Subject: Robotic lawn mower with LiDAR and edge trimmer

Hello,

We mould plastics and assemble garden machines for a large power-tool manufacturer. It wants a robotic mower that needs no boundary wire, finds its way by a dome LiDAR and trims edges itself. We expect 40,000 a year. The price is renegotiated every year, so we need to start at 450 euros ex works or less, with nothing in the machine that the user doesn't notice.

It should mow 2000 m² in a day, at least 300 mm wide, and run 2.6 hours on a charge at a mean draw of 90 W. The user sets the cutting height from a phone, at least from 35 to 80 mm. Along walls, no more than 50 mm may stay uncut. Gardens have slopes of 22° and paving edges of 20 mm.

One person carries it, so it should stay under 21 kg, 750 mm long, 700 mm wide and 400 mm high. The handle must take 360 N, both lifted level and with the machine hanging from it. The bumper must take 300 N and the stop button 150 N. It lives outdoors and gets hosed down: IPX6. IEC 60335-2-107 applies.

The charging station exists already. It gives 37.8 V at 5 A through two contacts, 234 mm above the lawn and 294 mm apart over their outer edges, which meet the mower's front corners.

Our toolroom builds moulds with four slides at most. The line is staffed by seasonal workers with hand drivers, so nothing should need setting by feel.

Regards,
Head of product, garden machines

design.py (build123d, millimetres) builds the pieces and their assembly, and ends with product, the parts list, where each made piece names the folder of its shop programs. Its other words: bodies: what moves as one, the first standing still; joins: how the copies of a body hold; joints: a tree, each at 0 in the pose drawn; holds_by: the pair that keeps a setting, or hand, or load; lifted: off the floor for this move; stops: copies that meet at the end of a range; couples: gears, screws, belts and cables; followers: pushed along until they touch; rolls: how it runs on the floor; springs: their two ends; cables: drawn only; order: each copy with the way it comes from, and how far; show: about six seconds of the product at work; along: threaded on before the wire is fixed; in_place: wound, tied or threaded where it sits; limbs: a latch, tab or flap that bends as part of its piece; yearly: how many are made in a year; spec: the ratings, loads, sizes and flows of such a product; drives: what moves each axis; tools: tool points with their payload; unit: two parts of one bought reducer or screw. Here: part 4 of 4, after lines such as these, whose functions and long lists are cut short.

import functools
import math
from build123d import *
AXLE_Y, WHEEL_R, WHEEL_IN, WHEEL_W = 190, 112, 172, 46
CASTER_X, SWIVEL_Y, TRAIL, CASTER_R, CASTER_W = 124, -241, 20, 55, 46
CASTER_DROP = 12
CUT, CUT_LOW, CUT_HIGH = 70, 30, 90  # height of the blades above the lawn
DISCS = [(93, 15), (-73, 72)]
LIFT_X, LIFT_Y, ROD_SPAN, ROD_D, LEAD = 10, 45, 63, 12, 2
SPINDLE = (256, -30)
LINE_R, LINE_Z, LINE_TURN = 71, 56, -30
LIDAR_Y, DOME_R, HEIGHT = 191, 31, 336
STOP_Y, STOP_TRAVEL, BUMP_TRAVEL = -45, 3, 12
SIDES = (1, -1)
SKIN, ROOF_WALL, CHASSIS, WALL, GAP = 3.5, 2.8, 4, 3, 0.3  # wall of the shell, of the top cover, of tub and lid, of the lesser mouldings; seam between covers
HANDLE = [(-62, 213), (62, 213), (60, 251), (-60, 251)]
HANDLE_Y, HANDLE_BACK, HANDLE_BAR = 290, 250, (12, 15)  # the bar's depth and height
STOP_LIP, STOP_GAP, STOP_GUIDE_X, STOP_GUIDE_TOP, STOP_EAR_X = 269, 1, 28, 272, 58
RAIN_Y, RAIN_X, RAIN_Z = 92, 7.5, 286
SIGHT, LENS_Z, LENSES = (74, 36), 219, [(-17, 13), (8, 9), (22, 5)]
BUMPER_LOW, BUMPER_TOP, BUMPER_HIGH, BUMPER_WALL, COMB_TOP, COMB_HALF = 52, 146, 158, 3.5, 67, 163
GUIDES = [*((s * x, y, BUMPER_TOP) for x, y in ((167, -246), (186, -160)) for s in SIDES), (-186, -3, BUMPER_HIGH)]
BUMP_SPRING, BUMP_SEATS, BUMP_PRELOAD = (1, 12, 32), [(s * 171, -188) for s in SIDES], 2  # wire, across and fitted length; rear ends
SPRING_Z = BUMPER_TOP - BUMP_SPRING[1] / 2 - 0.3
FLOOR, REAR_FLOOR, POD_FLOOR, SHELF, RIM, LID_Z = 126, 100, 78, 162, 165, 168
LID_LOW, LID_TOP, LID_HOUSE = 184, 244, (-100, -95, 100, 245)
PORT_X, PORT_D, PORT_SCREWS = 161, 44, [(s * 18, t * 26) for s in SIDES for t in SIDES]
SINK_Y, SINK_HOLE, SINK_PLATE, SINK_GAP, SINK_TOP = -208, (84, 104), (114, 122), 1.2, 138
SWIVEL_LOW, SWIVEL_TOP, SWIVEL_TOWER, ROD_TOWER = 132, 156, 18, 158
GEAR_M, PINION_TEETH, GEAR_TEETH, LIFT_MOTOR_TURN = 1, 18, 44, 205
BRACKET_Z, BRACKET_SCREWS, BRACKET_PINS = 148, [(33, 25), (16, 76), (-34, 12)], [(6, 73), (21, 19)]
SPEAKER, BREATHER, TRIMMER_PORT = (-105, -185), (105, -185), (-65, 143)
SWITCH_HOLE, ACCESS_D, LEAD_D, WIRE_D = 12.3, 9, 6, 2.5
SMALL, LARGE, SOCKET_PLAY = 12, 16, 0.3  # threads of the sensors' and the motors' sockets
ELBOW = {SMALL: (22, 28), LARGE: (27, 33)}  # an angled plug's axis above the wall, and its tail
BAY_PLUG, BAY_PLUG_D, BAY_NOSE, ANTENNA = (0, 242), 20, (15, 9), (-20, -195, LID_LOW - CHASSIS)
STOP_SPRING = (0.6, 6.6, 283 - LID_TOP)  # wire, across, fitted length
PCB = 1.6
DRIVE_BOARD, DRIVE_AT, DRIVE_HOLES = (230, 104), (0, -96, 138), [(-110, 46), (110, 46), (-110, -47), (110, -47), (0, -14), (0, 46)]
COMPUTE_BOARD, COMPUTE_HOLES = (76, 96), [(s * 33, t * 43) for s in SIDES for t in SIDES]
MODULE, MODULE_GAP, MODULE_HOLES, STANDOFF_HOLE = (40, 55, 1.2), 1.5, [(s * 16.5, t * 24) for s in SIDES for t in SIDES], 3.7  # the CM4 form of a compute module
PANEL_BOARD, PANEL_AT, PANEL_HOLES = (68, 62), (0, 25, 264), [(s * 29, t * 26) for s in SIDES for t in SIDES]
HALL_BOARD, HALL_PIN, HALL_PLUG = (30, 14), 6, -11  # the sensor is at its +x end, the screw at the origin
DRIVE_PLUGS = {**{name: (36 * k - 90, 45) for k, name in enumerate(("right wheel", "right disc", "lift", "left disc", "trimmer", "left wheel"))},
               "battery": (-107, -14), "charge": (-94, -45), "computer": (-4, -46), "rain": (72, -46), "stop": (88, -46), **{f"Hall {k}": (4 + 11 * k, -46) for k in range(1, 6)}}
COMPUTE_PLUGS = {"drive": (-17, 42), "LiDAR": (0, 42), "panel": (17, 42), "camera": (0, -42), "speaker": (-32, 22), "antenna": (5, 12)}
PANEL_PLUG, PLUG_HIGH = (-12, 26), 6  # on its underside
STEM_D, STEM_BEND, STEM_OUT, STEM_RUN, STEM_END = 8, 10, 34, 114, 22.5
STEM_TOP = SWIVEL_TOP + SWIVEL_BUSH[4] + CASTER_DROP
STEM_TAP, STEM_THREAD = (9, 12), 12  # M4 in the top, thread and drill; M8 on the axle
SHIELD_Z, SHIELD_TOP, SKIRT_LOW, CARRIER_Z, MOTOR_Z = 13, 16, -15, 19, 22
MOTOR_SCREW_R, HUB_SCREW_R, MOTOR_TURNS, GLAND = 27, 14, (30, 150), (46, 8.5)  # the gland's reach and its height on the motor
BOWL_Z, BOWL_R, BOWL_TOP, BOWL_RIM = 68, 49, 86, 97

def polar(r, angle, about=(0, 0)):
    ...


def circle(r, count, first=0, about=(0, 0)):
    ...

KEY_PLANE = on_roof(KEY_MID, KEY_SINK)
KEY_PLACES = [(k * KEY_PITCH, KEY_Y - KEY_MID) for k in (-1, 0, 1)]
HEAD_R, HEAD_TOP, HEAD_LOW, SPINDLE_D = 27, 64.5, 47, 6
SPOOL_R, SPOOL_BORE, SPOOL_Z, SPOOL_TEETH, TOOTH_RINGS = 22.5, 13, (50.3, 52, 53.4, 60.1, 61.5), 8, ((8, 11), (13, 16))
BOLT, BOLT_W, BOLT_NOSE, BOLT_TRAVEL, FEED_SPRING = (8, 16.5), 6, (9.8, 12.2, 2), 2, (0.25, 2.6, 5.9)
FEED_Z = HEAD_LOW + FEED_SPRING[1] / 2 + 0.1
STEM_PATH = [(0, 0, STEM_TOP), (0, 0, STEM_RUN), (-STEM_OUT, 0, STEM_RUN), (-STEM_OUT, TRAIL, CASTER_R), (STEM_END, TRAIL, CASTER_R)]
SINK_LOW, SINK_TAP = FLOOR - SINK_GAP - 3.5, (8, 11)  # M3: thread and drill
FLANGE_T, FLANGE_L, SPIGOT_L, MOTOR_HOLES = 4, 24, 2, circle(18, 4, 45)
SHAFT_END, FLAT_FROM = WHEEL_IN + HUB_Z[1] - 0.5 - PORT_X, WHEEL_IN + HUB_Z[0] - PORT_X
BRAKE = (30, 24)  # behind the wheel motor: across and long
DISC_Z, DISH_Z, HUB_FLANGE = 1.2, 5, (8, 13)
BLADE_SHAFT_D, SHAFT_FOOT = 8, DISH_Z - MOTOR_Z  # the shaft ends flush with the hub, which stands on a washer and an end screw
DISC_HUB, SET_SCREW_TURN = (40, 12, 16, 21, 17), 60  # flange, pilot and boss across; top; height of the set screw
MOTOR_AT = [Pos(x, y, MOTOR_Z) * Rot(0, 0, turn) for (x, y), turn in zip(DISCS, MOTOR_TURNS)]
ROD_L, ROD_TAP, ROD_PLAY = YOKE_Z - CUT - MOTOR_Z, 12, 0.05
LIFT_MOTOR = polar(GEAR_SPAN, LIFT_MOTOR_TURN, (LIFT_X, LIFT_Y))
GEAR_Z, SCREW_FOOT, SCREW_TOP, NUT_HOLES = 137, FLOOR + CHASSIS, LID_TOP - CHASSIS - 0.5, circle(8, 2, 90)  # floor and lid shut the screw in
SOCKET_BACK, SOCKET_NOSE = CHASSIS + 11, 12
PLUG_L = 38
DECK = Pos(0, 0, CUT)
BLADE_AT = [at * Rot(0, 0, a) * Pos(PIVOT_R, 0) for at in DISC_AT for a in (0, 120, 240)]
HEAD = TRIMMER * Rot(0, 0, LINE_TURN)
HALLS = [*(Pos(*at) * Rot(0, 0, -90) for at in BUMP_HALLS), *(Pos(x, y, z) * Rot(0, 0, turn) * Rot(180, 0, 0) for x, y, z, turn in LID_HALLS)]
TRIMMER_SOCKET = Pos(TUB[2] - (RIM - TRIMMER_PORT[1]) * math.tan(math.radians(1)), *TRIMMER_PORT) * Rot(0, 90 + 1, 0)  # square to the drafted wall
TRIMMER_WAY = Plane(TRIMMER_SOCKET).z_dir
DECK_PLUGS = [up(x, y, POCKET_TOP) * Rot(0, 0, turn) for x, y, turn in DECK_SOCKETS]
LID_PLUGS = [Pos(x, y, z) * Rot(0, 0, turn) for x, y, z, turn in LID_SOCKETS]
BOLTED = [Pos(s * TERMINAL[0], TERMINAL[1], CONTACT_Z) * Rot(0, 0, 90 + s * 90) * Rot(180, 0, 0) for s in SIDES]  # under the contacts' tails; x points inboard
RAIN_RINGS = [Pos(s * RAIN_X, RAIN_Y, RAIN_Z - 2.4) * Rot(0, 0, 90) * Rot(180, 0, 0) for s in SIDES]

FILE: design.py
# ================================================================ product
def made(material, finish, *names, **words):
    return {name: {"folder": name.lower().replace(" ", "_"), "material": material, "finish": finish, **words} for name in names}


def bought(what, *names, **words):
    return {name: {"bought": what, **words} for name in names}


def thread(male, d, pitch, start, end):
    return {"male": male, "d": d, "pitch": pitch, "from": list(start), "to": list(end)}


def tapped(d, pitch, places, z0, z1):
    return [thread(False, d, pitch, (x, y, z0), (x, y, z1)) for x, y in places]


def copies(*rows):
    """Names of copies: "Lid" is Lid-1, ("Lid screw", 1, 16) the sixteen screws."""
    return [f"{row}-1" if isinstance(row, str) else f"{row[0]}-{k}" for row in rows for k in ((1,) if isinstance(row, str) else range(row[1], row[-1] + 1))]


def pair(name, k, each=1):
    """The copies that belong to the k-th of two like groups."""
    return name, k * each - each + 1, k * each


ABOVE, BELOW, FRONT, REAR = (0, 0, 1), (0, 0, -1), (0, -1, 0), (0, 1, 0)
OUTWARD, INWARD = {1: (1, 0, 0), 2: (-1, 0, 0)}, {1: (-1, 0, 0), 2: (1, 0, 0)}
NAMED = {1: "left", 2: "right"}


def put(way, travel, *rows):
    names = [f"{row}" if isinstance(row, str) and row[0] == "@" else name for row in rows for name in copies(row)]
    return {"put": names, **({"from": list(way), "travel": travel} if way else {})}


def first(*rows):
    return put(None, 0, *rows)


def group(name, way, travel, *steps):
    return [{"group": name, "steps": list(steps)}, put(way, travel, f"@{name}")]


def wheel_drive_steps(k):
    out, inward = OUTWARD[k], INWARD[k]
    return [*group(f"{NAMED[k]} drive", out, 160, first(("Wheel motor", k), ("Wheel shaft", k)),
                   *group(f"{NAMED[k]} flange", out, 60, first(("Drive flange", k)),
                          *(put(inward, 25, ("Wheel bearing outer", n), ("Wheel bearing inner", n)) for n in (2 * k, 2 * k - 1)), put(inward, 10, ("Flange O-ring", k))),
                   put(out, 25, pair("Sealing washer", k, 4)), put(out, 30, pair("Gearmotor screw", k, 4)), put(out, 40, ("Shaft seal", k))),
            put(out, 30, pair("Flange screw", k, 4))]


def caster_steps(k):
    return [*group(f"{NAMED[k]} caster", BELOW, 60, first(("Caster stem", k)), put(ABOVE, 55, ("Stem collar", k)), put(OUTWARD[1], 45, ("Axle collar", k)),
                   *group(f"{NAMED[k]} caster wheel", OUTWARD[1], 60, first(("Caster half", 2 * k - 1)), put(INWARD[1], 10, ("Caster half", 2 * k)),
                          put(OUTWARD[1], 30, ("Caster bush", 2 * k - 1)), put(INWARD[1], 30, ("Caster bush", 2 * k))), put(OUTWARD[1], 25, ("Axle nut", k))),
            put(ABOVE, 15, ("Stem washer", k)), put(ABOVE, 20, ("Stem screw", k)), put(ABOVE, 15, ("Stem magnet", k)), put(ABOVE, 30, ("Stem cap", k))]


def wheel_steps(k):
    out = OUTWARD[k]
    return [put(out, 45, ("Wheel hub", k)),
            *group(f"{NAMED[k]} wheel", out, 65, first(("Wheel rim", k)), put(out, 60, ("Tyre", k)), put(out, 30, ("Wheel ring", k)), put(INWARD[k], 45, pair("Ring screw", k, 3))),
            put(out, 20, ("Wheel washer", k)), put(out, 35, ("Wheel screw", k)), put(out, 15, ("Hub cap", k))]


def disc_steps(k):
    return [*group(f"{NAMED[k]} disc", BELOW, 20, first(pair("Insert", k, 3)), put(ABOVE, 12, ("Disc", k)), put(BELOW, 8, pair("Blade", k, 3)), put(BELOW, 15, pair("Blade screw", k, 3))),
            put(BELOW, 20, pair("Disc screw", k, 3))]

def fin_steps(k):
    return group(f"{NAMED[k]} fin", BELOW, 20, first(("Charging contact", k)), put(BELOW, 15, f"{NAMED[k].capitalize()} fin"), put(ABOVE, 12, ("Terminal screw", k)),
                 *(put(BELOW, 10, (name, k)) for name in ("Ring terminal", "Spring washer", "Terminal nut")))


def lead(d, *corners, finish="black rubber"):
    """A cable along corners (x, y, z) on the frame, or (x, y, z, body), with bends of four diameters' radius where there is room."""
    at, bodies = [Vector(*p[:3]) for p in corners], [p[3] if len(p) > 3 else "frame" for p in corners]
    legs = [b - a for a, b in zip(at, at[1:])]
    ways = [leg.normalized() for leg in legs]
    through = [(bodies[0], at[0], ways[0])]
    for k in range(1, len(legs)):
        room = min(legs[j].length * (0.9 if j in (0, len(legs) - 1) else 0.48) for j in (k - 1, k))
        back = min(4 * d * math.tan(math.radians(ways[k - 1].get_angle(ways[k]) / 2)), room)
        through += [(bodies[k], at[k] - ways[k - 1] * back, ways[k - 1]), (bodies[k], at[k] + ways[k] * back, ways[k])] if back > 0.1 else [(bodies[k], at[k], ways[k])]
    through.append((bodies[-1], at[-1], ways[-1]))
    return {"d": d, "finish": finish, "through": [[body, [round(c, 2) for c in p], [round(c, 3) for c in way]] for body, p, way in through]}


def down_to(plug, z, aside=0):
    """The last two corners of a cable that comes down into a plug of the drive board or of the computing board."""
    (x0, y0, z0), (x, y) = (DRIVE_AT, DRIVE_PLUGS[plug]) if plug in DRIVE_PLUGS else ((0, SINK_Y, SINK_TOP), COMPUTE_PLUGS[plug])
    return (x0 + x + aside, y0 + y, z), (x0 + x + aside, y0 + y, z0 + PCB + PLUG_HIGH)


def from_hall(k, long):
    """The first two corners of a Hall board's cable."""
    return [tuple((HALLS[k - 1] * Pos(HALL_PLUG, 0, PCB + 3 + z)).position) for z in (0, long)]


def on(place, x, y, z, *body):
    """A corner in a piece's own coordinates."""
    return *(place * Pos(x, y, z)).position, *body


def into_tail(plug, d, long, aside=0, above=0):
    """The last two corners of a cable that runs into an angled plug."""
    high, tail = ELBOW[d]
    return on(plug, tail + long, aside, high + above), on(plug, tail, aside, high + above)


def from_socket(socket, long, aside=0, behind=0):
    """The first two corners of a socket's lead, inside the tub."""
    return on(socket, behind, aside, -SOCKET_BACK), on(socket, behind, aside, -SOCKET_BACK - long)


def hinge(name, on, at, axis, **words):
    return {"name": name, "type": "hinge", "on": on, "moves": name, "at": list(at), "axis": list(axis), **words}


WHITE, BLACK, DARK, BLUE = "#ecebf0 plastic", "#1c1c1e plastic", "#303033 plastic", "#1668c4 plastic"
BLACKENED = "blackened steel"
WHEEL_MOTOR = "brushless motor with planetary gearbox, 42 mm, 32 V 32 W, 68:1, 5.4 N m at 35 rpm, 60 rpm at most, Hall sensors, thermistor, spring-applied brake 24 V 0.1 N m on the motor's shaft"
BLADE_MOTOR = "sealed brushless mower motor 68 x 33, aluminium case, 32 V 100 W, 3000 rpm, Hall sensors, thermistor, shaft seal and cable gland, IP67"
TRIMMER_MOTOR = "sealed brushless motor 42 x 62, 32 V 70 W, 7000 rpm, Hall sensors, thermistor, IP67"
LIFT_GEARMOTOR = "DC motor with spur gearbox, 25 mm, 24 V 3 W, 150 rpm, 0.15 N m, encoder"
LEAD_SET = "lead screw Tr8 x 2, one end turned to 5, with flanged brass nut"
LIDAR = "360 degree dome LiDAR with scan motor, 12 V 6 W, IP67"
CAMERA = "camera and depth sensor module, 5 V 3 W, IP67"
STOP_SWITCH = "sealed push switch 12 mm, two break contacts, 48 V 1 A, IP67"
MOTOR_POLES, SENSOR_POLES, HOOD_POLES = "M16, three poles of 60 V 10 A and six signal poles, IP67", "M12 A-coded, four poles, 60 V 4 A, IP67", "M12 T-coded, four poles, 63 V 12 A, IP67"
PITCH = {SMALL: 1, LARGE: 0.75}
STAINLESS = {"material": "stainless steel 304", "finish": "stainless steel"}

product = {
    "name": "Robotic lawn mower with LiDAR and edge trimmer",
    "yearly": 40000,
    "pieces": {
        **made("ASA", WHITE, "Shell", "Tail panel", "Top cover", "Hatch"),
        **made("ASA", DARK, "Band", "Fascia", "Left fin", "Right fin", "Bumper", "LiDAR cowl", "Trimmer housing"),
        **made("ASA", BLACK, "Trimmer cover"),
        **made("ASA", "#cfcfd4 plastic", "Wheel ring"),
        **made("ASA", "#97979c plastic", "LiDAR ring", "Rain seat"),
        **made("ASA", "#d3232a plastic", "Stop button"),
        **made("PP", DARK, "Rear fender"),
        **made("PC", DARK, "Key panel"),
        **made("PC", "clear", "Sensor window"),
        **made("PC", "#08080a plastic", "Display window"),
        **made("rubber EPDM", "#303033 rubber", "Key mat"),
        **made("PA6-GF30", BLACK, "Tub", "Lid", "Battery cover", "Side guard", "Deck shield", "Handle", "Wheel rim", "Caster half"),
        **made("PA6-GF30", BLACK, "Disc", "Yoke", "Lift bracket", "Trimmer bowl", "Trimmer deck"),
        **made("PA6", BLUE, "Trimmer head", "Head cap"),
        **made("PA6", "white plastic", "Lift pinion"),
        **made("acetal (POM)", "white plastic", "Lift gear", "Spool"),
        **made("zinc", "zinc", "Feed bolt"),
        **made("TPE", "black rubber", "Tyre", "Hub cap"),
        **made("silicone", "orange rubber", "Main seal"),
        **made("rubber EPDM", "black rubber", "Plate gasket"),
        **made("silicone", "grey rubber", "Thermal pad"),
        **made("foam", "dark grey foam", "Battery pad", "Bay gasket"),
        **made("aluminium A380", "aluminium", "Drive flange", "Carrier"),
        **made("aluminium A380", "aluminium", "Finned plate", threads=tapped(3, 0.5, COMPUTE_HOLES, SINK_TOP, SINK_TOP - SINK_TAP[0])),
        **made("aluminium A380", "aluminium", "Disc hub", threads=[*tapped(4, 0.7, circle(HUB_SCREW_R, 3), *HUB_FLANGE),
                                                                   thread(False, 4, 0.7, *((*polar(d / 2, SET_SCREW_TURN), DISC_HUB[4]) for d in (DISC_HUB[2], BLADE_SHAFT_D)))]),
        **made("sintered stainless steel", "stainless steel", "Wheel hub"),
        **made("bolt steel 23MnB4", BLACKENED, "Caster stem", threads=[*tapped(4, 0.7, [(0, 0)], STEM_TOP, STEM_TOP - STEM_TAP[0]),
                                                                       thread(True, STEM_D, 1.25, STEM_PATH[-1], (STEM_END - STEM_THREAD, TRAIL, CASTER_R))]),
        **made("stainless steel 304", "stainless steel", "Rain electrode"),
        **made("stainless steel 304", "stainless steel", "Blade screw"),
        **made("stainless steel 303", "stainless steel", "Lift rod", threads=[*tapped(5, 0.8, [(0, 0)], 0, ROD_TAP), *tapped(5, 0.8, [(0, 0)], ROD_L, ROD_L - ROD_TAP)]),
        **made("stainless steel 420", "stainless steel", "Blade", "Line knife"),
        **made("stainless steel 304", "stainless steel", "Bumper spring", "Stop spring", "Feed spring"),
        **made("brass C260", "nickel", "Charging contact"),
        **made("FR4", "green", "Drive board", "Computing board", "Panel board", "Hall board"),
        **bought("TAPPING 2.9x9.5", "Board screw", "Hall screw", "Ring screw", "Fascia screw", "Camera screw", "Knife screw", **STAINLESS),
        **bought("TAPPING 2.9x13", "Fin screw", "Cowl screw", **STAINLESS),
        **bought("TAPPING 3.5x13", "Lid screw", "Plate screw", "Battery screw", "Flange screw", "Shield screw", "Stop screw", "Bracket screw", "Fender screw", "Tail screw",
                 "LiDAR screw", "Housing screw", "Brush screw", "Bowl screw", **STAINLESS),
        **bought("TAPPING 3.5x16", "Cover screw", "Hood screw", **STAINLESS),
        **bought("TAPPING 4.2x16", "Post screw", "Guide screw", "Handle screw", "Shell screw", **STAINLESS),
        **bought("ISO7380 M2.5x4", "Module screw"),
        **bought("ISO7380 M3x6", "Lift motor screw"),
        **bought("shoulder screw 4 x 6, M3, 12.9", "Nut screw", material="steel", finish=BLACKENED, grams=1.7, threads=[thread(True, 3, 0.5, (0, 0, -1.5), (0, 0, -7))]),
        **bought("ISO7380 M3x8", "Computer screw", "Trimmer motor screw", "Terminal screw", **STAINLESS),
        **bought("ISO7380 M3x12", "Head screw", **STAINLESS),
        **bought("ISO7380 M4x8", "Blade motor screw", "Disc screw", "Hub screw", "Stem screw", **STAINLESS),
        **bought("ISO7380 M5x12 with locking patch", "Rod screw", **STAINLESS),
        **bought("ISO4762 M3x12", "Gearmotor screw", **STAINLESS),
        **bought("ISO4762 M5x16", "Wheel screw", **STAINLESS),
        **bought("ISO4026 M4x5", "Set screw", **STAINLESS),
        **bought("ISO7040 M8", "Axle nut", **STAINLESS),
        **bought("ISO4032 M3", "Electrode nut", "Terminal nut", **STAINLESS),
        **bought("spring lock washer M3, DIN 127 B, 3.1 x 6.2 x 0.8", "Spring washer", **STAINLESS),
        **bought("insulated cable lug with a 3.2 eye, 5.7 wide, for 0.5 to 1.5 mm2", "Ring terminal", material="copper", finish="red plastic", grams=0.5),
        **bought("ISO7089 M8", "Stem collar", "Axle collar", material="steel", finish="blackened zinc steel"),  # plated with the stem
        **bought("large washer ISO 7093, 5.3 x 15 x 1.2", "Wheel washer", "Handle washer", **STAINLESS),
        **bought("penny washer 5.3 x 20 x 1.2", "Guide washer", **STAINLESS),
        **bought("penny washer 4.3 x 16 x 1", "Stem washer", **STAINLESS),
        **bought("large washer ISO 7093, 4.3 x 12 x 1", "Hub washer", "Stop washer", **STAINLESS),
        **bought("bonded seal for M3, 3.1 x 6 x 1, nitrile lip", "Sealing washer", **STAINLESS),
        **bought("floating blind-mate panel plug, two poles of 60 V 30 A and three signal poles, IP67 with its ring", "Battery plug", material="PA6", finish=BLACK, grams=14,
                 threads=[thread(True, BAY_PLUG_D, 1, (0, 0, 0), (0, 0, -CHASSIS - 3.5))]),
        **{name: {"bought": f"rear-mounted panel socket with leads, {poles}", "material": "brass", "finish": "nickel", "grams": d + 4, "threads": [thread(True, d, PITCH[d], (0, 0, -CHASSIS), (0, 0, SOCKET_NOSE))]}
           for name, d, poles in (("Trimmer socket", LARGE, MOTOR_POLES), ("Deck socket", LARGE, MOTOR_POLES), ("Sensor socket", SMALL, SENSOR_POLES), ("Hood socket", SMALL, HOOD_POLES))},
        **{name: {"bought": f"{form} cable plug {poles}", "material": "PA6", "finish": BLACK, "grams": d + 4, "threads": tapped(d, PITCH[d], [(0, 0)], 3.5, SOCKET_NOSE)}
           for name, form, d, poles in (("Trimmer plug", "straight", LARGE, MOTOR_POLES), ("Deck plug", "angled", LARGE, MOTOR_POLES), ("Sensor plug", "angled", SMALL, SENSOR_POLES),
                                        ("Hood plug", "angled", SMALL, HOOD_POLES))},
        **{name: {"bought": f"panel nut M{d} x {pitch}", "material": "brass", "finish": "nickel", "threads": tapped(d, pitch, [(0, 0)], 0, 3)}
           for name, d, pitch in (("Switch nut", 12, 0.75), ("Lid socket nut", SMALL, PITCH[SMALL]), ("Socket nut", LARGE, PITCH[LARGE]), ("Battery nut", BAY_PLUG_D, 1))},
        **bought("blind hexagon insert for moulding in, DIN 16903, M4 x 7", "Insert", material="brass", finish="brass", threads=tapped(4, 0.7, [(0, 0)], 0, 6.4)),
        **bought("solder standoff M2.5 x 1.5", "Standoff", material="steel", finish="tin", threads=tapped(2.5, 0.45, [(0, 0)], -MODULE_GAP, PCB - 0.2)),
        **bought("eyelet for trimmer line, bore 3", "Eyelet", material="aluminium", finish="aluminium"),
        **bought("MAGNET 6x6", "Magnet"),
        **bought("ring magnet 15 x 8.2 x 3", "Stem magnet", material="steel", finish="nickel", grams=3),
        **bought("ORING 46x2", "Flange O-ring"),
        **bought("BEARING 6901", "Wheel bearing outer", "Wheel bearing inner"),
        **bought("BEARING 625", "Foot bearing outer", "Foot bearing inner", "Neck bearing outer", "Neck bearing inner"),
        **bought("flanged plain bush of dry-running plastic, 8 x 10 x 7.5", "Swivel bush", material="acetal (POM)", finish=DARK),
        **bought("flanged plain bush of dry-running plastic, 8 x 12 x 8", "Caster bush", material="acetal (POM)", finish=DARK),
        **bought("flanged sintered bush 12 x 16 x 10", "Rod bush", material="bronze", finish="bronze"),
        **bought("sintered bush 12 x 16 x 8", "Lower rod bush", material="bronze", finish="bronze"),
        **bought("shaft seal 12 x 22 x 7", "Shaft seal", material="rubber NBR", finish="black rubber"),
        **bought("wiper seal 12 x 20 x 5", "Rod wiper", material="rubber NBR", finish="black rubber"),
        **bought("rubber end cap 17.5 x 28", "Stem cap", material="rubber EPDM", finish="black rubber"),
        **bought("membrane breather plug 12 mm, IP67", "Breather", material="PA6", finish=BLACK, grams=3),
        **bought("waterproof speaker 40 mm, 8 ohm 2 W", "Speaker", material="steel", finish=BLACK, grams=28),
        **bought("compute module 55 x 40 with the CM4 pinout: eight cores, 10 TOPS, 4 GB memory, 32 GB flash, 5 V 6 W", "Processor", material="FR4", finish="green", grams=14),
        **bought("adhesive antenna 2.4 GHz", "Antenna", material="PET", finish=BLACK, grams=1),
        **bought("lithium-ion pouch battery pack 9S, 32.4 V 7.5 Ah 240 Wh, with protection board, gauge, thermistor and fuse, IP67", "Battery", material="PC", finish="#2b4a78 plastic", grams=1600),
        **bought(WHEEL_MOTOR, "Wheel motor", material="steel", finish="zinc steel", grams=940, threads=tapped(3, 0.5, MOTOR_HOLES, 0, -7)),
        **bought(WHEEL_MOTOR, "Wheel shaft", material="steel", finish="steel", threads=tapped(5, 0.8, [(0, 0)], SHAFT_END, SHAFT_END - 14)),
        **bought(BLADE_MOTOR, "Blade motor", material="steel", finish="aluminium", grams=470, threads=tapped(4, 0.7, circle(MOTOR_SCREW_R, 3), 0, 6)),
        **bought(BLADE_MOTOR, "Blade shaft", material="steel", finish="steel", threads=tapped(4, 0.7, [(0, 0)], SHAFT_FOOT, SHAFT_FOOT + 9)),
        **bought(TRIMMER_MOTOR, "Trimmer motor", material="steel", finish="aluminium", grams=370, threads=tapped(3, 0.5, circle(12.5, 4, 45), 0, 6)),
        **bought(TRIMMER_MOTOR, "Trimmer shaft", material="steel", finish="steel", threads=tapped(3, 0.5, [(0, 0)], HEAD_LOW + 2.5, HEAD_LOW + 11.5)),
        **bought(LIFT_GEARMOTOR, "Lift motor", material="steel", finish="zinc steel", grams=100, threads=tapped(3, 0.5, circle(8.5, 2, 90), 0, 5)),
        **bought(LIFT_GEARMOTOR, "Lift shaft", material="steel", finish="steel"),
        **bought(LEAD_SET, "Lead screw", material="stainless steel 304", finish="stainless steel", grams=35),
        **bought(LEAD_SET, "Lead nut", material="brass", finish="brass", grams=12, threads=tapped(3, 0.5, NUT_HOLES, 0, -5)),
        **bought(LIDAR, "LiDAR base", material="aluminium", finish=BLACK, grams=230),
        **bought(LIDAR, "LiDAR dome", material="PC", finish="#0a0a0c plastic", grams=11),
        **bought(LIDAR, "LiDAR mirror", material="aluminium", finish="chrome", grams=24),
        **bought(CAMERA, "Camera", material="aluminium", finish="#0e0e10 plastic", grams=120),
        **bought(CAMERA, "Depth lens", "Camera lens", material="glass", finish="#4a5f96 plastic", grams=1),
        **bought(STOP_SWITCH, "Stop switch", material="PA6", finish=BLACK, grams=8, threads=[thread(True, 12, 0.75, (0, 0, 0), (0, 0, -10))]),
        **bought(STOP_SWITCH, "Stop plunger", material="PA6", finish="red plastic", grams=1),
        **bought("nylon trimmer line 2 mm, coil", "Trimmer line", material="PA6", finish=BLUE, grams=8),
        **bought("curved strip brush, nylon bristles, three rows", "Brush", material="PA6", finish=BLACK, grams=110),
    },
    "bodies": {
        "frame": copies("Tub"),
        **{f"{NAMED[k]} wheel": copies(*(pair(n, k) for n in ("Wheel shaft", "Wheel hub", "Wheel rim", "Tyre", "Wheel ring", "Wheel washer", "Wheel screw", "Hub cap")),
                                       pair("Wheel bearing inner", k, 2), pair("Ring screw", k, 3)) for k in NAMED},
        **{f"{NAMED[k]} swivel": copies(*(pair(n, k) for n in ("Caster stem", "Stem collar", "Axle collar", "Stem washer", "Stem screw", "Stem magnet", "Axle nut"))) for k in NAMED},
        **{f"{NAMED[k]} caster": copies(pair("Caster half", k, 2), pair("Caster bush", k, 2)) for k in NAMED},
        "deck": copies("Carrier", "Deck shield", ("Shield screw", 1, 4), ("Blade motor", 1, 2), ("Blade motor screw", 1, 6),
                       ("Lift rod", 1, 2), ("Rod screw", 1, 4), "Yoke", "Lead nut", ("Nut screw", 1, 2), "Magnet"),
        "lift screw": copies("Lead screw", "Lift gear", "Foot bearing inner", "Neck bearing inner"),
        "lift rotor": copies("Lift shaft", "Lift pinion"),
        **{f"{NAMED[k]} disc": copies(*(pair(n, k) for n in ("Blade shaft", "Disc hub", "Set screw", "Hub washer", "Hub screw", "Disc")),
                                      *(pair(n, k, 3) for n in ("Disc screw", "Insert", "Blade screw"))) for k in NAMED},
        **{f"blade {k}": copies(("Blade", k)) for k in range(1, 7)},
        "trimmer": copies("Trimmer shaft", "Trimmer head", "Trimmer line", "Eyelet", "Feed spring", "Head cap", "Head screw"),
        "spool": copies("Spool"),
        "feed": copies("Feed bolt"),
        "scanner": copies("LiDAR mirror"),
        "bumper": copies("Bumper", ("Magnet", 2, 3)),
        "stop": copies("Stop button"),
        "plunger": copies("Stop plunger"),
    },
    "joins": [
        *([name, "Tub-1", "press"] for name in copies(("Swivel bush", 1, 4), ("Rod bush", 1, 2), ("Lower rod bush", 1, 2), ("Rod wiper", 1, 2), ("Stem cap", 1, 2))),
        *([f"Shaft seal-{k}", f"Drive flange-{k}", "press"] for k in NAMED),
        *([name, f"Drive flange-{k}", "press"] for k in NAMED for name in copies(pair("Wheel bearing outer", k, 2))),
        *([name, f"Wheel shaft-{k}", "glue"] for k in NAMED for name in copies(pair("Wheel bearing inner", k, 2))),  # anaerobic retaining compound, medium strength
        *([f"{a}-{k}", f"{b}-{k}", how] for k in NAMED for a, b, how in (("Tyre", "Wheel rim", "overmould"), ("Hub cap", "Wheel rim", "press"), ("Stem collar", "Caster stem", "weld"),
                                                                        ("Axle collar", "Caster stem", "weld"), ("Stem magnet", "Stem washer", "glue"))),
        *([f"Caster half-{2 * k - 1}", f"Caster half-{2 * k}", "weld"] for k in NAMED),
        *([f"Caster bush-{k}", f"Caster half-{k}", "press"] for k in range(1, 5)),
        *([f"Disc-{(k + 2) // 3}", f"Insert-{k}", "overmould"] for k in range(1, 7)),
        *([f"Battery pad-{k}", "Battery-1", "glue"] for k in NAMED), ["Bay gasket-1", "Tub-1", "glue"],
        ["Neck bearing outer-1", "Lift bracket-1", "press"], ["Neck bearing inner-1", "Lead screw-1", "press"], ["Foot bearing inner-1", "Lead screw-1", "press"],
        ["Lift pinion-1", "Lift shaft-1", "press"], ["Magnet-1", "Yoke-1", "glue"], ["Magnet-2", "Bumper-1", "glue"], ["Magnet-3", "Bumper-1", "glue"],
        ["Left fin-1", "Charging contact-1", "overmould"], ["Right fin-1", "Charging contact-2", "overmould"], ["Hatch-1", "Top cover-1", "snap"],
        ["Sensor window-1", "Fascia-1", "glue"], ["LiDAR ring-1", "LiDAR cowl-1", "glue"], ["Key panel-1", "Lid-1", "glue"], ["Display window-1", "Key panel-1", "glue"],
        ["Key mat-1", "Key panel-1", "glue"],
        ["Breather-1", "Tub-1", "snap"], *([f"Standoff-{k}", "Computing board-1", "solder"] for k in range(1, 5)),
        ["Speaker-1", "Tub-1", "glue"], ["Antenna-1", "Lid-1", "glue"], ["Trimmer cover-1", "Trimmer housing-1", "glue"], ["Trimmer line-1", "Eyelet-1", "linked"],
    ],
    "joints": [
        *(hinge(f"{NAMED[k]} wheel", "frame", (s * (WHEEL_IN + WHEEL_W / 2), AXLE_Y, WHEEL_R), (1, 0, 0)) for k, s in zip(NAMED, SIDES)),
        *({**hinge(f"{NAMED[k]} swivel", "frame", (s * CASTER_X, SWIVEL_Y, SWIVEL_LOW), ABOVE), "type": "turn-slide", "range": {"slide": [-CASTER_DROP, 0]}, "holds_by": "load", "lifted": True}
          for k, s in zip(NAMED, SIDES)),
        *(hinge(f"{NAMED[k]} caster", f"{NAMED[k]} swivel", (s * CASTER_X, SWIVEL_Y + TRAIL, CASTER_R), (1, 0, 0)) for k, s in zip(NAMED, SIDES)),
        {"name": "lift", "type": "slide", "on": "frame", "moves": "deck", "at": [LIFT_X, LIFT_Y, ROD_TOWER], "axis": [0, 0, 1], "range": [CUT_LOW - CUT, CUT_HIGH - CUT]},
        hinge("lift screw", "frame", (LIFT_X, LIFT_Y, GEAR_Z), ABOVE),
        hinge("lift rotor", "frame", (*LIFT_MOTOR, GEAR_Z), ABOVE),
        *(hinge(f"{NAMED[k]} disc", "deck", (x, y, CUT + MOTOR_Z), ABOVE) for k, (x, y) in zip(NAMED, DISCS)),
        *(hinge(f"blade {k + 1}", f"{NAMED[k // 3 + 1]} disc", at.position, ABOVE, slack=True) for k, at in enumerate(BLADE_AT)),
        hinge("trimmer", "frame", (*SPINDLE, BOWL_Z), ABOVE),
        hinge("spool", "trimmer", (*SPINDLE, LINE_Z), ABOVE),
        {"name": "feed", "type": "slide", "on": "trimmer", "moves": "feed", "at": list(on(HEAD, -BOLT[0], 0, FEED_Z)), "axis": [*polar(-1, LINE_TURN), 0], "range": [0, BOLT_TRAVEL]},
        hinge("scanner", "frame", (0, LIDAR_Y, HEIGHT - DOME_R), ABOVE),
        {"name": "bumper", "type": "slide", "on": "frame", "moves": "bumper", "at": [0, GUIDES[2][1], BUMPER_TOP], "axis": [0, 1, 0], "range": [0, BUMP_TRAVEL]},
        {"name": "stop", "type": "slide", "on": "frame", "moves": "stop", "at": [0, STOP_Y, STOP_LIP], "axis": [0, 0, -1], "range": [0, STOP_TRAVEL]},
        {"name": "plunger", "type": "slide", "on": "frame", "moves": "plunger", "at": [0, STOP_Y, LID_TOP], "axis": [0, 0, -1], "range": [0, STOP_TRAVEL]},
    ],
    "limbs": [{"name": f"key {k}", "of": "Key mat-1", "box": [[x - 6.8, y - 6.8, -13], [x + 6.8, y + 6.8, 0]],
               "at": list((KEY_PLANE * Pos(x, y + 7, -2.5)).position), "axis": [1, 0, 0], "range": [0, 4]} for k, (x, y) in enumerate(KEY_PLACES, 1)],
    "followers": [{"joint": "plunger", "between": ["Stop plunger-1", "Stop button-1"], "toward": -1},
                  {"joint": "spool", "between": ["Spool-1", "Feed bolt-1"], "toward": 1, "runs_on": 360 / SPOOL_TEETH}],
    "stops": [
        {"joint": "lift", "at": CUT_LOW - CUT, "between": ["Yoke-1", "Rod bush-1"]}, {"joint": "lift", "at": CUT_HIGH - CUT, "between": ["Carrier-1", "Tub-1"]},
        *({"joint": "feed", "at": at, "between": ["Feed bolt-1", "Head cap-1"]} for at in (0, BOLT_TRAVEL)),
        *({"joint": "bumper", "at": at, "between": ["Bumper-1", "Tub-1"]} for at in (0, BUMP_TRAVEL)),
        {"joint": "stop", "at": 0, "between": ["Stop button-1", "Stop washer-1"]}, {"joint": "stop", "at": STOP_TRAVEL, "between": ["Stop button-1", "Lid-1"]},
        *({"joint": f"{NAMED[k]} swivel.slide", "at": at, "between": [f"{name}-{k}", f"Swivel bush-{2 * k - low}"]} for k in NAMED for at, name, low in ((0, "Stem collar", 1), (-CASTER_DROP, "Stem washer", 0))),
    ],
    "couples": [
        {"follows": "lift screw", "drive": "lift", "ratio": -360 / LEAD, "between": ["Lead screw-1", "Lead nut-1"], "unit": True},
        {"follows": "lift rotor", "drive": "lift screw", "ratio": -GEAR_TEETH / PINION_TEETH, "between": ["Lift pinion-1", "Lift gear-1"]},
    ],
    "springs": [
        *({"copy": f"Bumper spring-{k}", "from": ["frame", [x, y, SPRING_Z]], "to": ["bumper", [x, y - BUMP_SPRING[2], SPRING_Z]]} for k, (x, y) in zip(NAMED, BUMP_SEATS)),
        {"copy": "Feed spring-1", "from": ["trimmer", list(on(HEAD, -BOLT[1] - FEED_SPRING[2], 0, FEED_Z))], "to": ["feed", list(on(HEAD, -BOLT[1], 0, FEED_Z))]},
        *({"copy": f"Stop spring-{k}", "from": ["frame", [s * STOP_GUIDE_X, STOP_Y, LID_TOP]], "to": ["stop", [s * STOP_GUIDE_X, STOP_Y, LID_TOP + STOP_SPRING[2]]]} for k, s in zip(NAMED, SIDES)),
    ],
    "drives": [
        *({"joint": f"{NAMED[k]} wheel", "by": copies(("Wheel motor", k), ("Wheel shaft", k)), "rated": 5.4, "peak": 10, "speed": 360} for k in NAMED),
        *({"joint": f"{NAMED[k]} disc", "by": copies(("Blade motor", k), ("Blade shaft", k)), "rated": 0.32, "peak": 0.5, "speed": 18000} for k in NAMED),
        {"joint": "lift", "by": copies("Lift motor", "Lift shaft"), "rated": 250, "peak": 400, "speed": 2},
        {"joint": "trimmer", "by": copies("Trimmer motor", "Trimmer shaft"), "rated": 0.095, "peak": 0.2, "speed": 42000},
        {"joint": "scanner", "by": copies("LiDAR base", "LiDAR mirror"), "rated": 0.005, "peak": 0.01, "speed": 3600},
    ],
    "tools": [*({"on": f"Disc-{k}", "at": [x, y, CUT], "payload_kg": 0} for k, (x, y) in zip(NAMED, DISCS)), {"on": "Trimmer head-1", "at": [*SPINDLE, LINE_Z], "payload_kg": 0}],
    "rolls": {"along": [0, -1, 0], "wheels": [*([f"{NAMED[k]} wheel", f"Tyre-{k}"] for k in NAMED), *([f"{NAMED[k]} caster", *copies(pair("Caster half", k, 2))] for k in NAMED)]},
    # Rails: VBAT 32.4 V 20 A from the battery through the drive board's fuse and gauge shunt; it is charged at 37.8 V 5 A from the two contacts through an ideal diode
    #   and a switch that the controller opens when the pack is full, hot or frozen. The pack's thermistor and data lines come with its lead.
    #   VON 32.4 V 1 A from VBAT through the power latch (the middle key sets it, the controller holds it), or from the dock, each through a diode, feeds the bridges' gate drivers
    #   and two step-down converters: 12 V 1 A (LiDAR) and 5 V 3 A (computing board, camera, panel, the motors' sensors); a regulator gives 3.3 V 0.3 A (controller, sensors, Hall boards).
    #   VM 32.4 V 16 A from VBAT through the stop switch's soft-starting transistors feeds all six motors and the wheels' brakes; the controller reads it back.
    # Wheel, blade and trimmer motors: a commutating gate driver AMT49413, six transistors and a shunt each, which limit the current to 3 A (wheels) and 6.5 A;
    #   one nine-core cable each carries the phases, the Hall sensors and the thermistor; the wheels' cables have two more cores for the brake. Lift motor: H-bridge DRV8871, six cores with its encoder.
    # Each wheel motor has a spring-applied brake, which a transistor opens from VM and then holds with less current; it closes whenever VM is cut.
    #   The lead screw locks itself, and the bridges' low sides short the other motors, on VON, whenever VM is cut.
    # Stop switch: four cores; one break contact clears the latch that holds VM on and the brakes off, the other goes to the controller.
    # Five Hall boards (bumper, casters, lift) and the rain electrodes: analogue inputs of the controller; three cores to each board, one to each electrode.
    # LiDAR, camera, panel, speaker and antenna: a lead each to the computing board, which has its supply and a serial line from the drive board.
    # No lead passes a wall: each ends at a sealed socket. The hood's and the lid's leads have loops, so that they are plugged before it is lowered; the blade
    #   motors' leads lie in level loops that rise and fall with the deck. Each cable is drawn as one strand, without its cores or its plug on the board
    "cables": [
        lead(7, (0, BAY_PLUG[1] - 13, 183.5), (0, 170, 183.5), (-55, 145, 172), (-124, 110, 172), (-124, -70, 172), *down_to("battery", 172)),
        *(lead(LEAD_D, (s * (PORT_X - SPIGOT_L - 106 - BRAKE[1]), AXLE_Y, WHEEL_R + 10), (s * 9, AXLE_Y, WHEEL_R + 10), (s * 9, AXLE_Y, 204), (s * 84, 130, 204), *down_to(f"{NAMED[k]} wheel", 204)) for k, s in zip(NAMED, SIDES)),
        *(lead(LEAD_D, on(DECK * at, GLAND[0], 0, GLAND[1], "deck"), on(DECK * at, GLAND[0] + out, 0, GLAND[1], "deck"), *into_tail(plug, LARGE, back))
          for at, plug, out, back in zip(MOTOR_AT, DECK_PLUGS, (30, 54), (64, 30))),
        lead(LEAD_D, *from_socket(DECK_PLUGS[0], 25), (48, 60, 184), (48, -15, 184), *down_to("left disc", 184)),
        lead(LEAD_D, *from_socket(DECK_PLUGS[1], 25), *down_to("right disc", 184)),
        lead(3.5, (*LIFT_MOTOR, BRACKET_Z + WALL + 62), (*LIFT_MOTOR, 229), (-18, -5, 229), *down_to("lift", 190)),
        lead(5, (*SPINDLE, BOWL_Z + WALL + 62), (*SPINDLE, 169), (243, TRIMMER_PORT[0], 169), (243, TRIMMER_PORT[0], 136), (208, TRIMMER_PORT[0], 136),
             on(TRIMMER_SOCKET, 0, 0, PLUG_L + 5), on(TRIMMER_SOCKET, 0, 0, PLUG_L)),
        lead(5, *from_socket(TRIMMER_SOCKET, 18), (116.6, TRIMMER_PORT[0], 176), *down_to("trimmer", 176)),
        *(lead(WIRE_D, on(at, 15, 0, 2.2), on(at, 36, 0, 2.2), (s * 66, -190, 226), (s * 60, -113 + 5 * s, 226), *into_tail(LID_PLUGS[2], SMALL, 56 + 5 * s, 1.4 * s, 1.4), finish=colour)
          for s, at, colour in zip(SIDES, BOLTED, ("red rubber", "black rubber"))),
        *(lead(WIRE_D, *from_socket(LID_PLUGS[2], 11, -2 * s, 2), *down_to("charge", 158, 2 * s), finish=colour) for s, colour in zip(SIDES, ("red rubber", "black rubber"))),
        *(lead(2, on(at, 15, 0, 2.2), on(at, 24, 0, 2.2), (s * RAIN_X, RAIN_Y + 24, 254 + 1.5 * s), (-74 - 1.5 * s, 104, 254 + 1.5 * s), (-76 - 1.5 * s, -88, 254),
               *into_tail(LID_PLUGS[2], SMALL, 30, 1.4 * s, -1.4)) for s, at in zip(SIDES, RAIN_RINGS)),
        lead(2, *from_socket(LID_PLUGS[2], 8, 0, -2), (-60, -205, 161), (-50, -165, 170), *down_to("rain", 170)),
        lead(4, *down_to("computer", 162)[::-1], *down_to("drive", 162)),
        lead(4.5, (0, -252, LENS_Z), (0, -236, LENS_Z), (-20, -205, LENS_Z), (-20, -124, LENS_Z), *into_tail(LID_PLUGS[0], SMALL, 45)),
        lead(3.5, *from_socket(LID_PLUGS[0], 11.7), *down_to("camera", 157.3)),
        lead(4.5, (0, LIDAR_Y - DOME_R - 0.5, 275), *into_tail(LID_PLUGS[1], SMALL, 34)),
        lead(3.5, *from_socket(LID_PLUGS[1], 14), (-68, -30, 215), (-35, -80, 172), *down_to("LiDAR", 172)),
        lead(4, (PANEL_PLUG[0], PANEL_AT[1] + PANEL_PLUG[1], PANEL_AT[2] - PLUG_HIGH), (PANEL_PLUG[0], PANEL_AT[1] + PANEL_PLUG[1], 226), (-36, 46, 226), (-36, -35, 226),
             (-8, -82, 174), *down_to("panel", 174)),
        lead(3.5, (0, STOP_Y, LID_TOP - 20), (0, STOP_Y, 200), (30, -80, 171), *down_to("stop", 171), finish="red rubber"),
        lead(2, *from_hall(2, 9), (-50, -215, 153.6), (-45, -155, 156), *down_to("Hall 1", 156)),
        lead(2, *from_hall(4, 9), (-48, -238, 158.8), (-40, -151, 160), *down_to("Hall 2", 160)),
        lead(2, *from_hall(3, 9), (50, -238, 158.8), *down_to("Hall 3", 159)),
        lead(2, *from_hall(1, 9), (56, -215, 153.6), *down_to("Hall 4", 156)),
        lead(2, *from_hall(5, 22), (68, -30, 200), (68, -80, 166), *down_to("Hall 5", 166)),
        lead(2, (*SPEAKER, FLOOR + CHASSIS + 14), (*SPEAKER, 163), *down_to("speaker", 163)),
        lead(1.2, (*ANTENNA[:2], ANTENNA[2] - 0.5), (*ANTENNA[:2], 170), *down_to("antenna", 170), finish="grey rubber"),
    ],
    "order": [
        first("Tub"),
        put(BELOW, 25, ("Swivel bush", 1), ("Swivel bush", 3), ("Lower rod bush", 1, 2), "Breather"),
        put(ABOVE, 25, ("Swivel bush", 2), ("Swivel bush", 4), ("Rod bush", 1, 2), "Speaker"),
        put(ABOVE, 25, "Battery plug", ("Deck socket", 1, 2)), put(BELOW, 85, "Battery nut"), put(BELOW, 30, ("Socket nut", 1, 2)),
        put(-TRIMMER_WAY, 25, "Trimmer socket"), put(TRIMMER_WAY, 15, ("Socket nut", 3)),
        put(BELOW, 15, ("Rod wiper", 1, 2)),
        *group("computer", BELOW, 35, first("Finned plate"), put(ABOVE, 20, "Plate gasket", "Thermal pad"),
               *group("module", ABOVE, 15, first("Computing board"), put(BELOW, 5, ("Standoff", 1, 4)), put(BELOW, 5, "Processor"), put(BELOW, 10, ("Module screw", 1, 4))), put(ABOVE, 15, ("Computer screw", 1, 4))),
        put(BELOW, 25, ("Plate screw", 1, 6)),
        *wheel_drive_steps(1), *wheel_drive_steps(2),
        *group("deck", BELOW, 130, first("Carrier"), put(ABOVE, 35, "Blade motor", "Blade shaft"), put(ABOVE, 35, ("Blade motor", 2), ("Blade shaft", 2)),
               put(BELOW, 20, ("Blade motor screw", 1, 6)), put(ABOVE, 20, ("Lift rod", 1, 2)), put(BELOW, 20, ("Rod screw", 1), ("Rod screw", 3)), put(BELOW, 25, ("Disc hub", 1, 2)),
               put(BELOW, 10, ("Hub washer", 1, 2)), put(BELOW, 15, ("Hub screw", 1, 2)), put((*polar(1, -30), 0), 10, ("Set screw", 1, 2))),
        put(BELOW, 20, ("Deck plug", 1, 2)),

        *group("lift drive", ABOVE, 40, first("Lead screw", "Lead nut"),
               *group("bracket", BELOW, 30, first("Lift bracket"), put(BELOW, 12, "Neck bearing outer", "Neck bearing inner"), put(ABOVE, 25, "Lift motor", "Lift shaft"),
                      put(BELOW, 12, ("Lift motor screw", 1, 2)), put(BELOW, 15, "Lift pinion")), put(BELOW, 25, "Lift gear"), put(BELOW, 12, "Foot bearing outer", "Foot bearing inner")),
        put(ABOVE, 30, ("Bracket screw", 1, 3)),
        put(ABOVE, 45, "Yoke"), put(ABOVE, 20, ("Rod screw", 2), ("Rod screw", 4), ("Nut screw", 1, 2), "Magnet"),
        *caster_steps(1), *caster_steps(2),
        put(ABOVE, 40, "Drive board", ("Hall board", 1, 2)), put(ABOVE, 30, ("Board screw", 1, 6), ("Hall screw", 1, 2)),
        put(ABOVE, 15, "Main seal"),
        *group("lid", ABOVE, 90, first("Lid"), put(BELOW, 25, ("Sensor socket", 1, 2), "Hood socket"), put(ABOVE, 15, ("Lid socket nut", 1, 3)),
               put(BELOW, 20, ("Hall board", 3, 5), "Antenna"), put(BELOW, 20, ("Hall screw", 3, 5)),
               put(ABOVE, 30, "Stop switch", "Stop plunger"), put(BELOW, 25, "Switch nut"), put(ABOVE, 30, "Panel board"), put(ABOVE, 30, ("Board screw", 7, 10)),
               *group("keys", ABOVE, 25, first("Key panel"), put(BELOW, 10, "Key mat"), put(ABOVE, 8, "Display window")),
               put(ABOVE, 15, "LiDAR base", "LiDAR dome", "LiDAR mirror"), put(ABOVE, 20, ("LiDAR screw", 1, 4))),
        put(ABOVE, 25, ("Lid screw", 1, 16)),
        put(ABOVE, 150, "Rear fender"), put(BELOW, 25, ("Fender screw", 1, 2)),
        *group("tail", ABOVE, 80, first("Tail panel"), put(FRONT, 25, "Handle"), put(FRONT, 20, ("Tail screw", 1, 2))),
        *({"put": copies(("Handle washer", k)), "path": [[0, 0, 18], [s * 30, 0, 0], [0, 0, 80]]} for k, s in zip(NAMED, SIDES)),
        put(ABOVE, 20, ("Handle washer", 3, 4)), put(ABOVE, 75, ("Handle screw", 1, 4)),
        put(ABOVE, 25, ("Stop spring", 1, 2)), put(ABOVE, 40, "Stop button"), put(ABOVE, 10, ("Stop washer", 1, 2)), put(ABOVE, 20, ("Stop screw", 1, 2)),
        put(ABOVE, 15, ("Sensor plug", 1, 2), "Hood plug"),
        *group("hood", ABOVE, 210, first("Shell"), put(ABOVE, 25, "Band"),
               *group("top", ABOVE, 45, first("Top cover"), put(ABOVE, 15, "LiDAR cowl"), put(ABOVE, 10, "LiDAR ring"), put(BELOW, 20, ("Cowl screw", 1, 4)),
                      put(ABOVE, 10, "Rain seat"), put(ABOVE, 20, ("Rain electrode", 1, 2)), put(BELOW, 12, ("Ring terminal", 3, 4)), put(BELOW, 15, ("Electrode nut", 1, 2)), put(ABOVE, 25, "Hatch"),
                      *fin_steps(1), *fin_steps(2),
                      put(BELOW, 20, ("Fin screw", 1, 4))),
               put(BELOW, 25, ("Cover screw", 1, 6)),
               *group("face", FRONT, 55, first("Fascia"), put(FRONT, 10, "Sensor window"), put(REAR, 30, "Camera", "Depth lens", "Camera lens"), put(REAR, 25, ("Camera screw", 1, 2))),
               put(REAR, 20, ("Fascia screw", 1, 2))),
        put(BELOW, 30, ("Shell screw", 1, 6)), put(BELOW, 70, ("Hood screw", 1, 2)),
        *wheel_steps(1), *wheel_steps(2),
        {"put": copies("Trimmer plug"), "path": [list(TRIMMER_WAY * 12), [0, 0, -130]]},
        *group("trimmer", OUTWARD[1], 90, first("Trimmer deck"), *group("pod", ABOVE, 90, first("Trimmer housing"), put(OUTWARD[1], 15, "Trimmer cover")), put(BELOW, 90, ("Housing screw", 1, 2)),
               put(BELOW, 50, "Brush"), put(BELOW, 20, ("Brush screw", 1, 3)),
               *group("spindle", BELOW, 50, first("Trimmer bowl"), put(ABOVE, 70, "Trimmer motor", "Trimmer shaft"), put(BELOW, 15, ("Trimmer motor screw", 1, 4), "Line knife"),
                      put(BELOW, 20, "Knife screw"), put(BELOW, 25, "Trimmer head"),
                      *group("spool", BELOW, 20, first("Spool"), {"put": copies("Trimmer line"), "in_place": "wound"}, put((*polar(1, LINE_TURN), 0), 55, "Eyelet")),
                      *group("cap", BELOW, 12, first("Head cap"), put(ABOVE, 8, "Feed bolt"), put(ABOVE, 8, "Feed spring")), put(BELOW, 20, "Head screw")),
               put(BELOW, 55, ("Bowl screw", 1, 4))),
        put(BELOW, 25, ("Post screw", 1, 3)),
        {"group": "bumper", "steps": [first("Bumper"), put(ABOVE, 20, ("Magnet", 2, 3), ("Bumper spring", 1, 2))]},
        *({"put": names, "path": [[0, 0, -24], [-6, 0, 0], [0, 0, -110]]} for names in (["@bumper"], copies(("Guide washer", 1, 5)))),  # round the right caster's stem
        put(BELOW, 130, ("Guide screw", 1, 5)), put(BELOW, 20, "Side guard"), put(BELOW, 25, ("Post screw", 4, 5)),
        put(BELOW, 25, "Deck shield"), put(BELOW, 20, ("Shield screw", 1, 4)),
        *disc_steps(1), *disc_steps(2),
        put(BELOW, 10, "Bay gasket"),
        *group("battery", BELOW, 85, first("Battery"), put(ABOVE, 10, ("Battery pad", 1, 2))), put(BELOW, 15, "Battery cover"), put(BELOW, 20, ("Battery screw", 1, 8)),
    ],
    "show": [
        {"move": {"lift": CUT_LOW - CUT, "scanner": 720}, "seconds": 1.5},
        {"move": {"roll": 450, "left disc": 2160, "right disc": -2160, "trimmer": 2880, "feed": BOLT_TRAVEL, "scanner": 1800}, "seconds": 3, "steady": True},
        {"move": {"bumper": BUMP_TRAVEL, "feed": 0}, "seconds": 0.3},
        {"move": {"bumper": 0, "roll": 430}, "seconds": 0.3},
        {"move": {"roll": 250, "lift": CUT_HIGH - CUT, "left swivel.turn": 180, "right swivel.turn": 180, "scanner": 2160}, "seconds": 1.2},
        {"move": {"stop": STOP_TRAVEL}, "seconds": 0.4},
    ],
    "spec": {"grams": 18500, "size": [None, 680, HEIGHT], "volts": 32.4, "watts": 90, "run_hours": 2.6, "ip": 6,  # IPX6
             "loads": [{"on": "Handle-1", "newtons": 360, "way": list(way), "at": [0, HANDLE_Y - HANDLE_BAR[0] + 3, HANDLE[2][1] + 3]} for way in (ABOVE, (0, 0.92, 0.39))]  # lifted and hanging, with a jerk
             + [{"joint": "bumper", "newtons": 300}, {"joint": "stop", "newtons": 150}]},
}
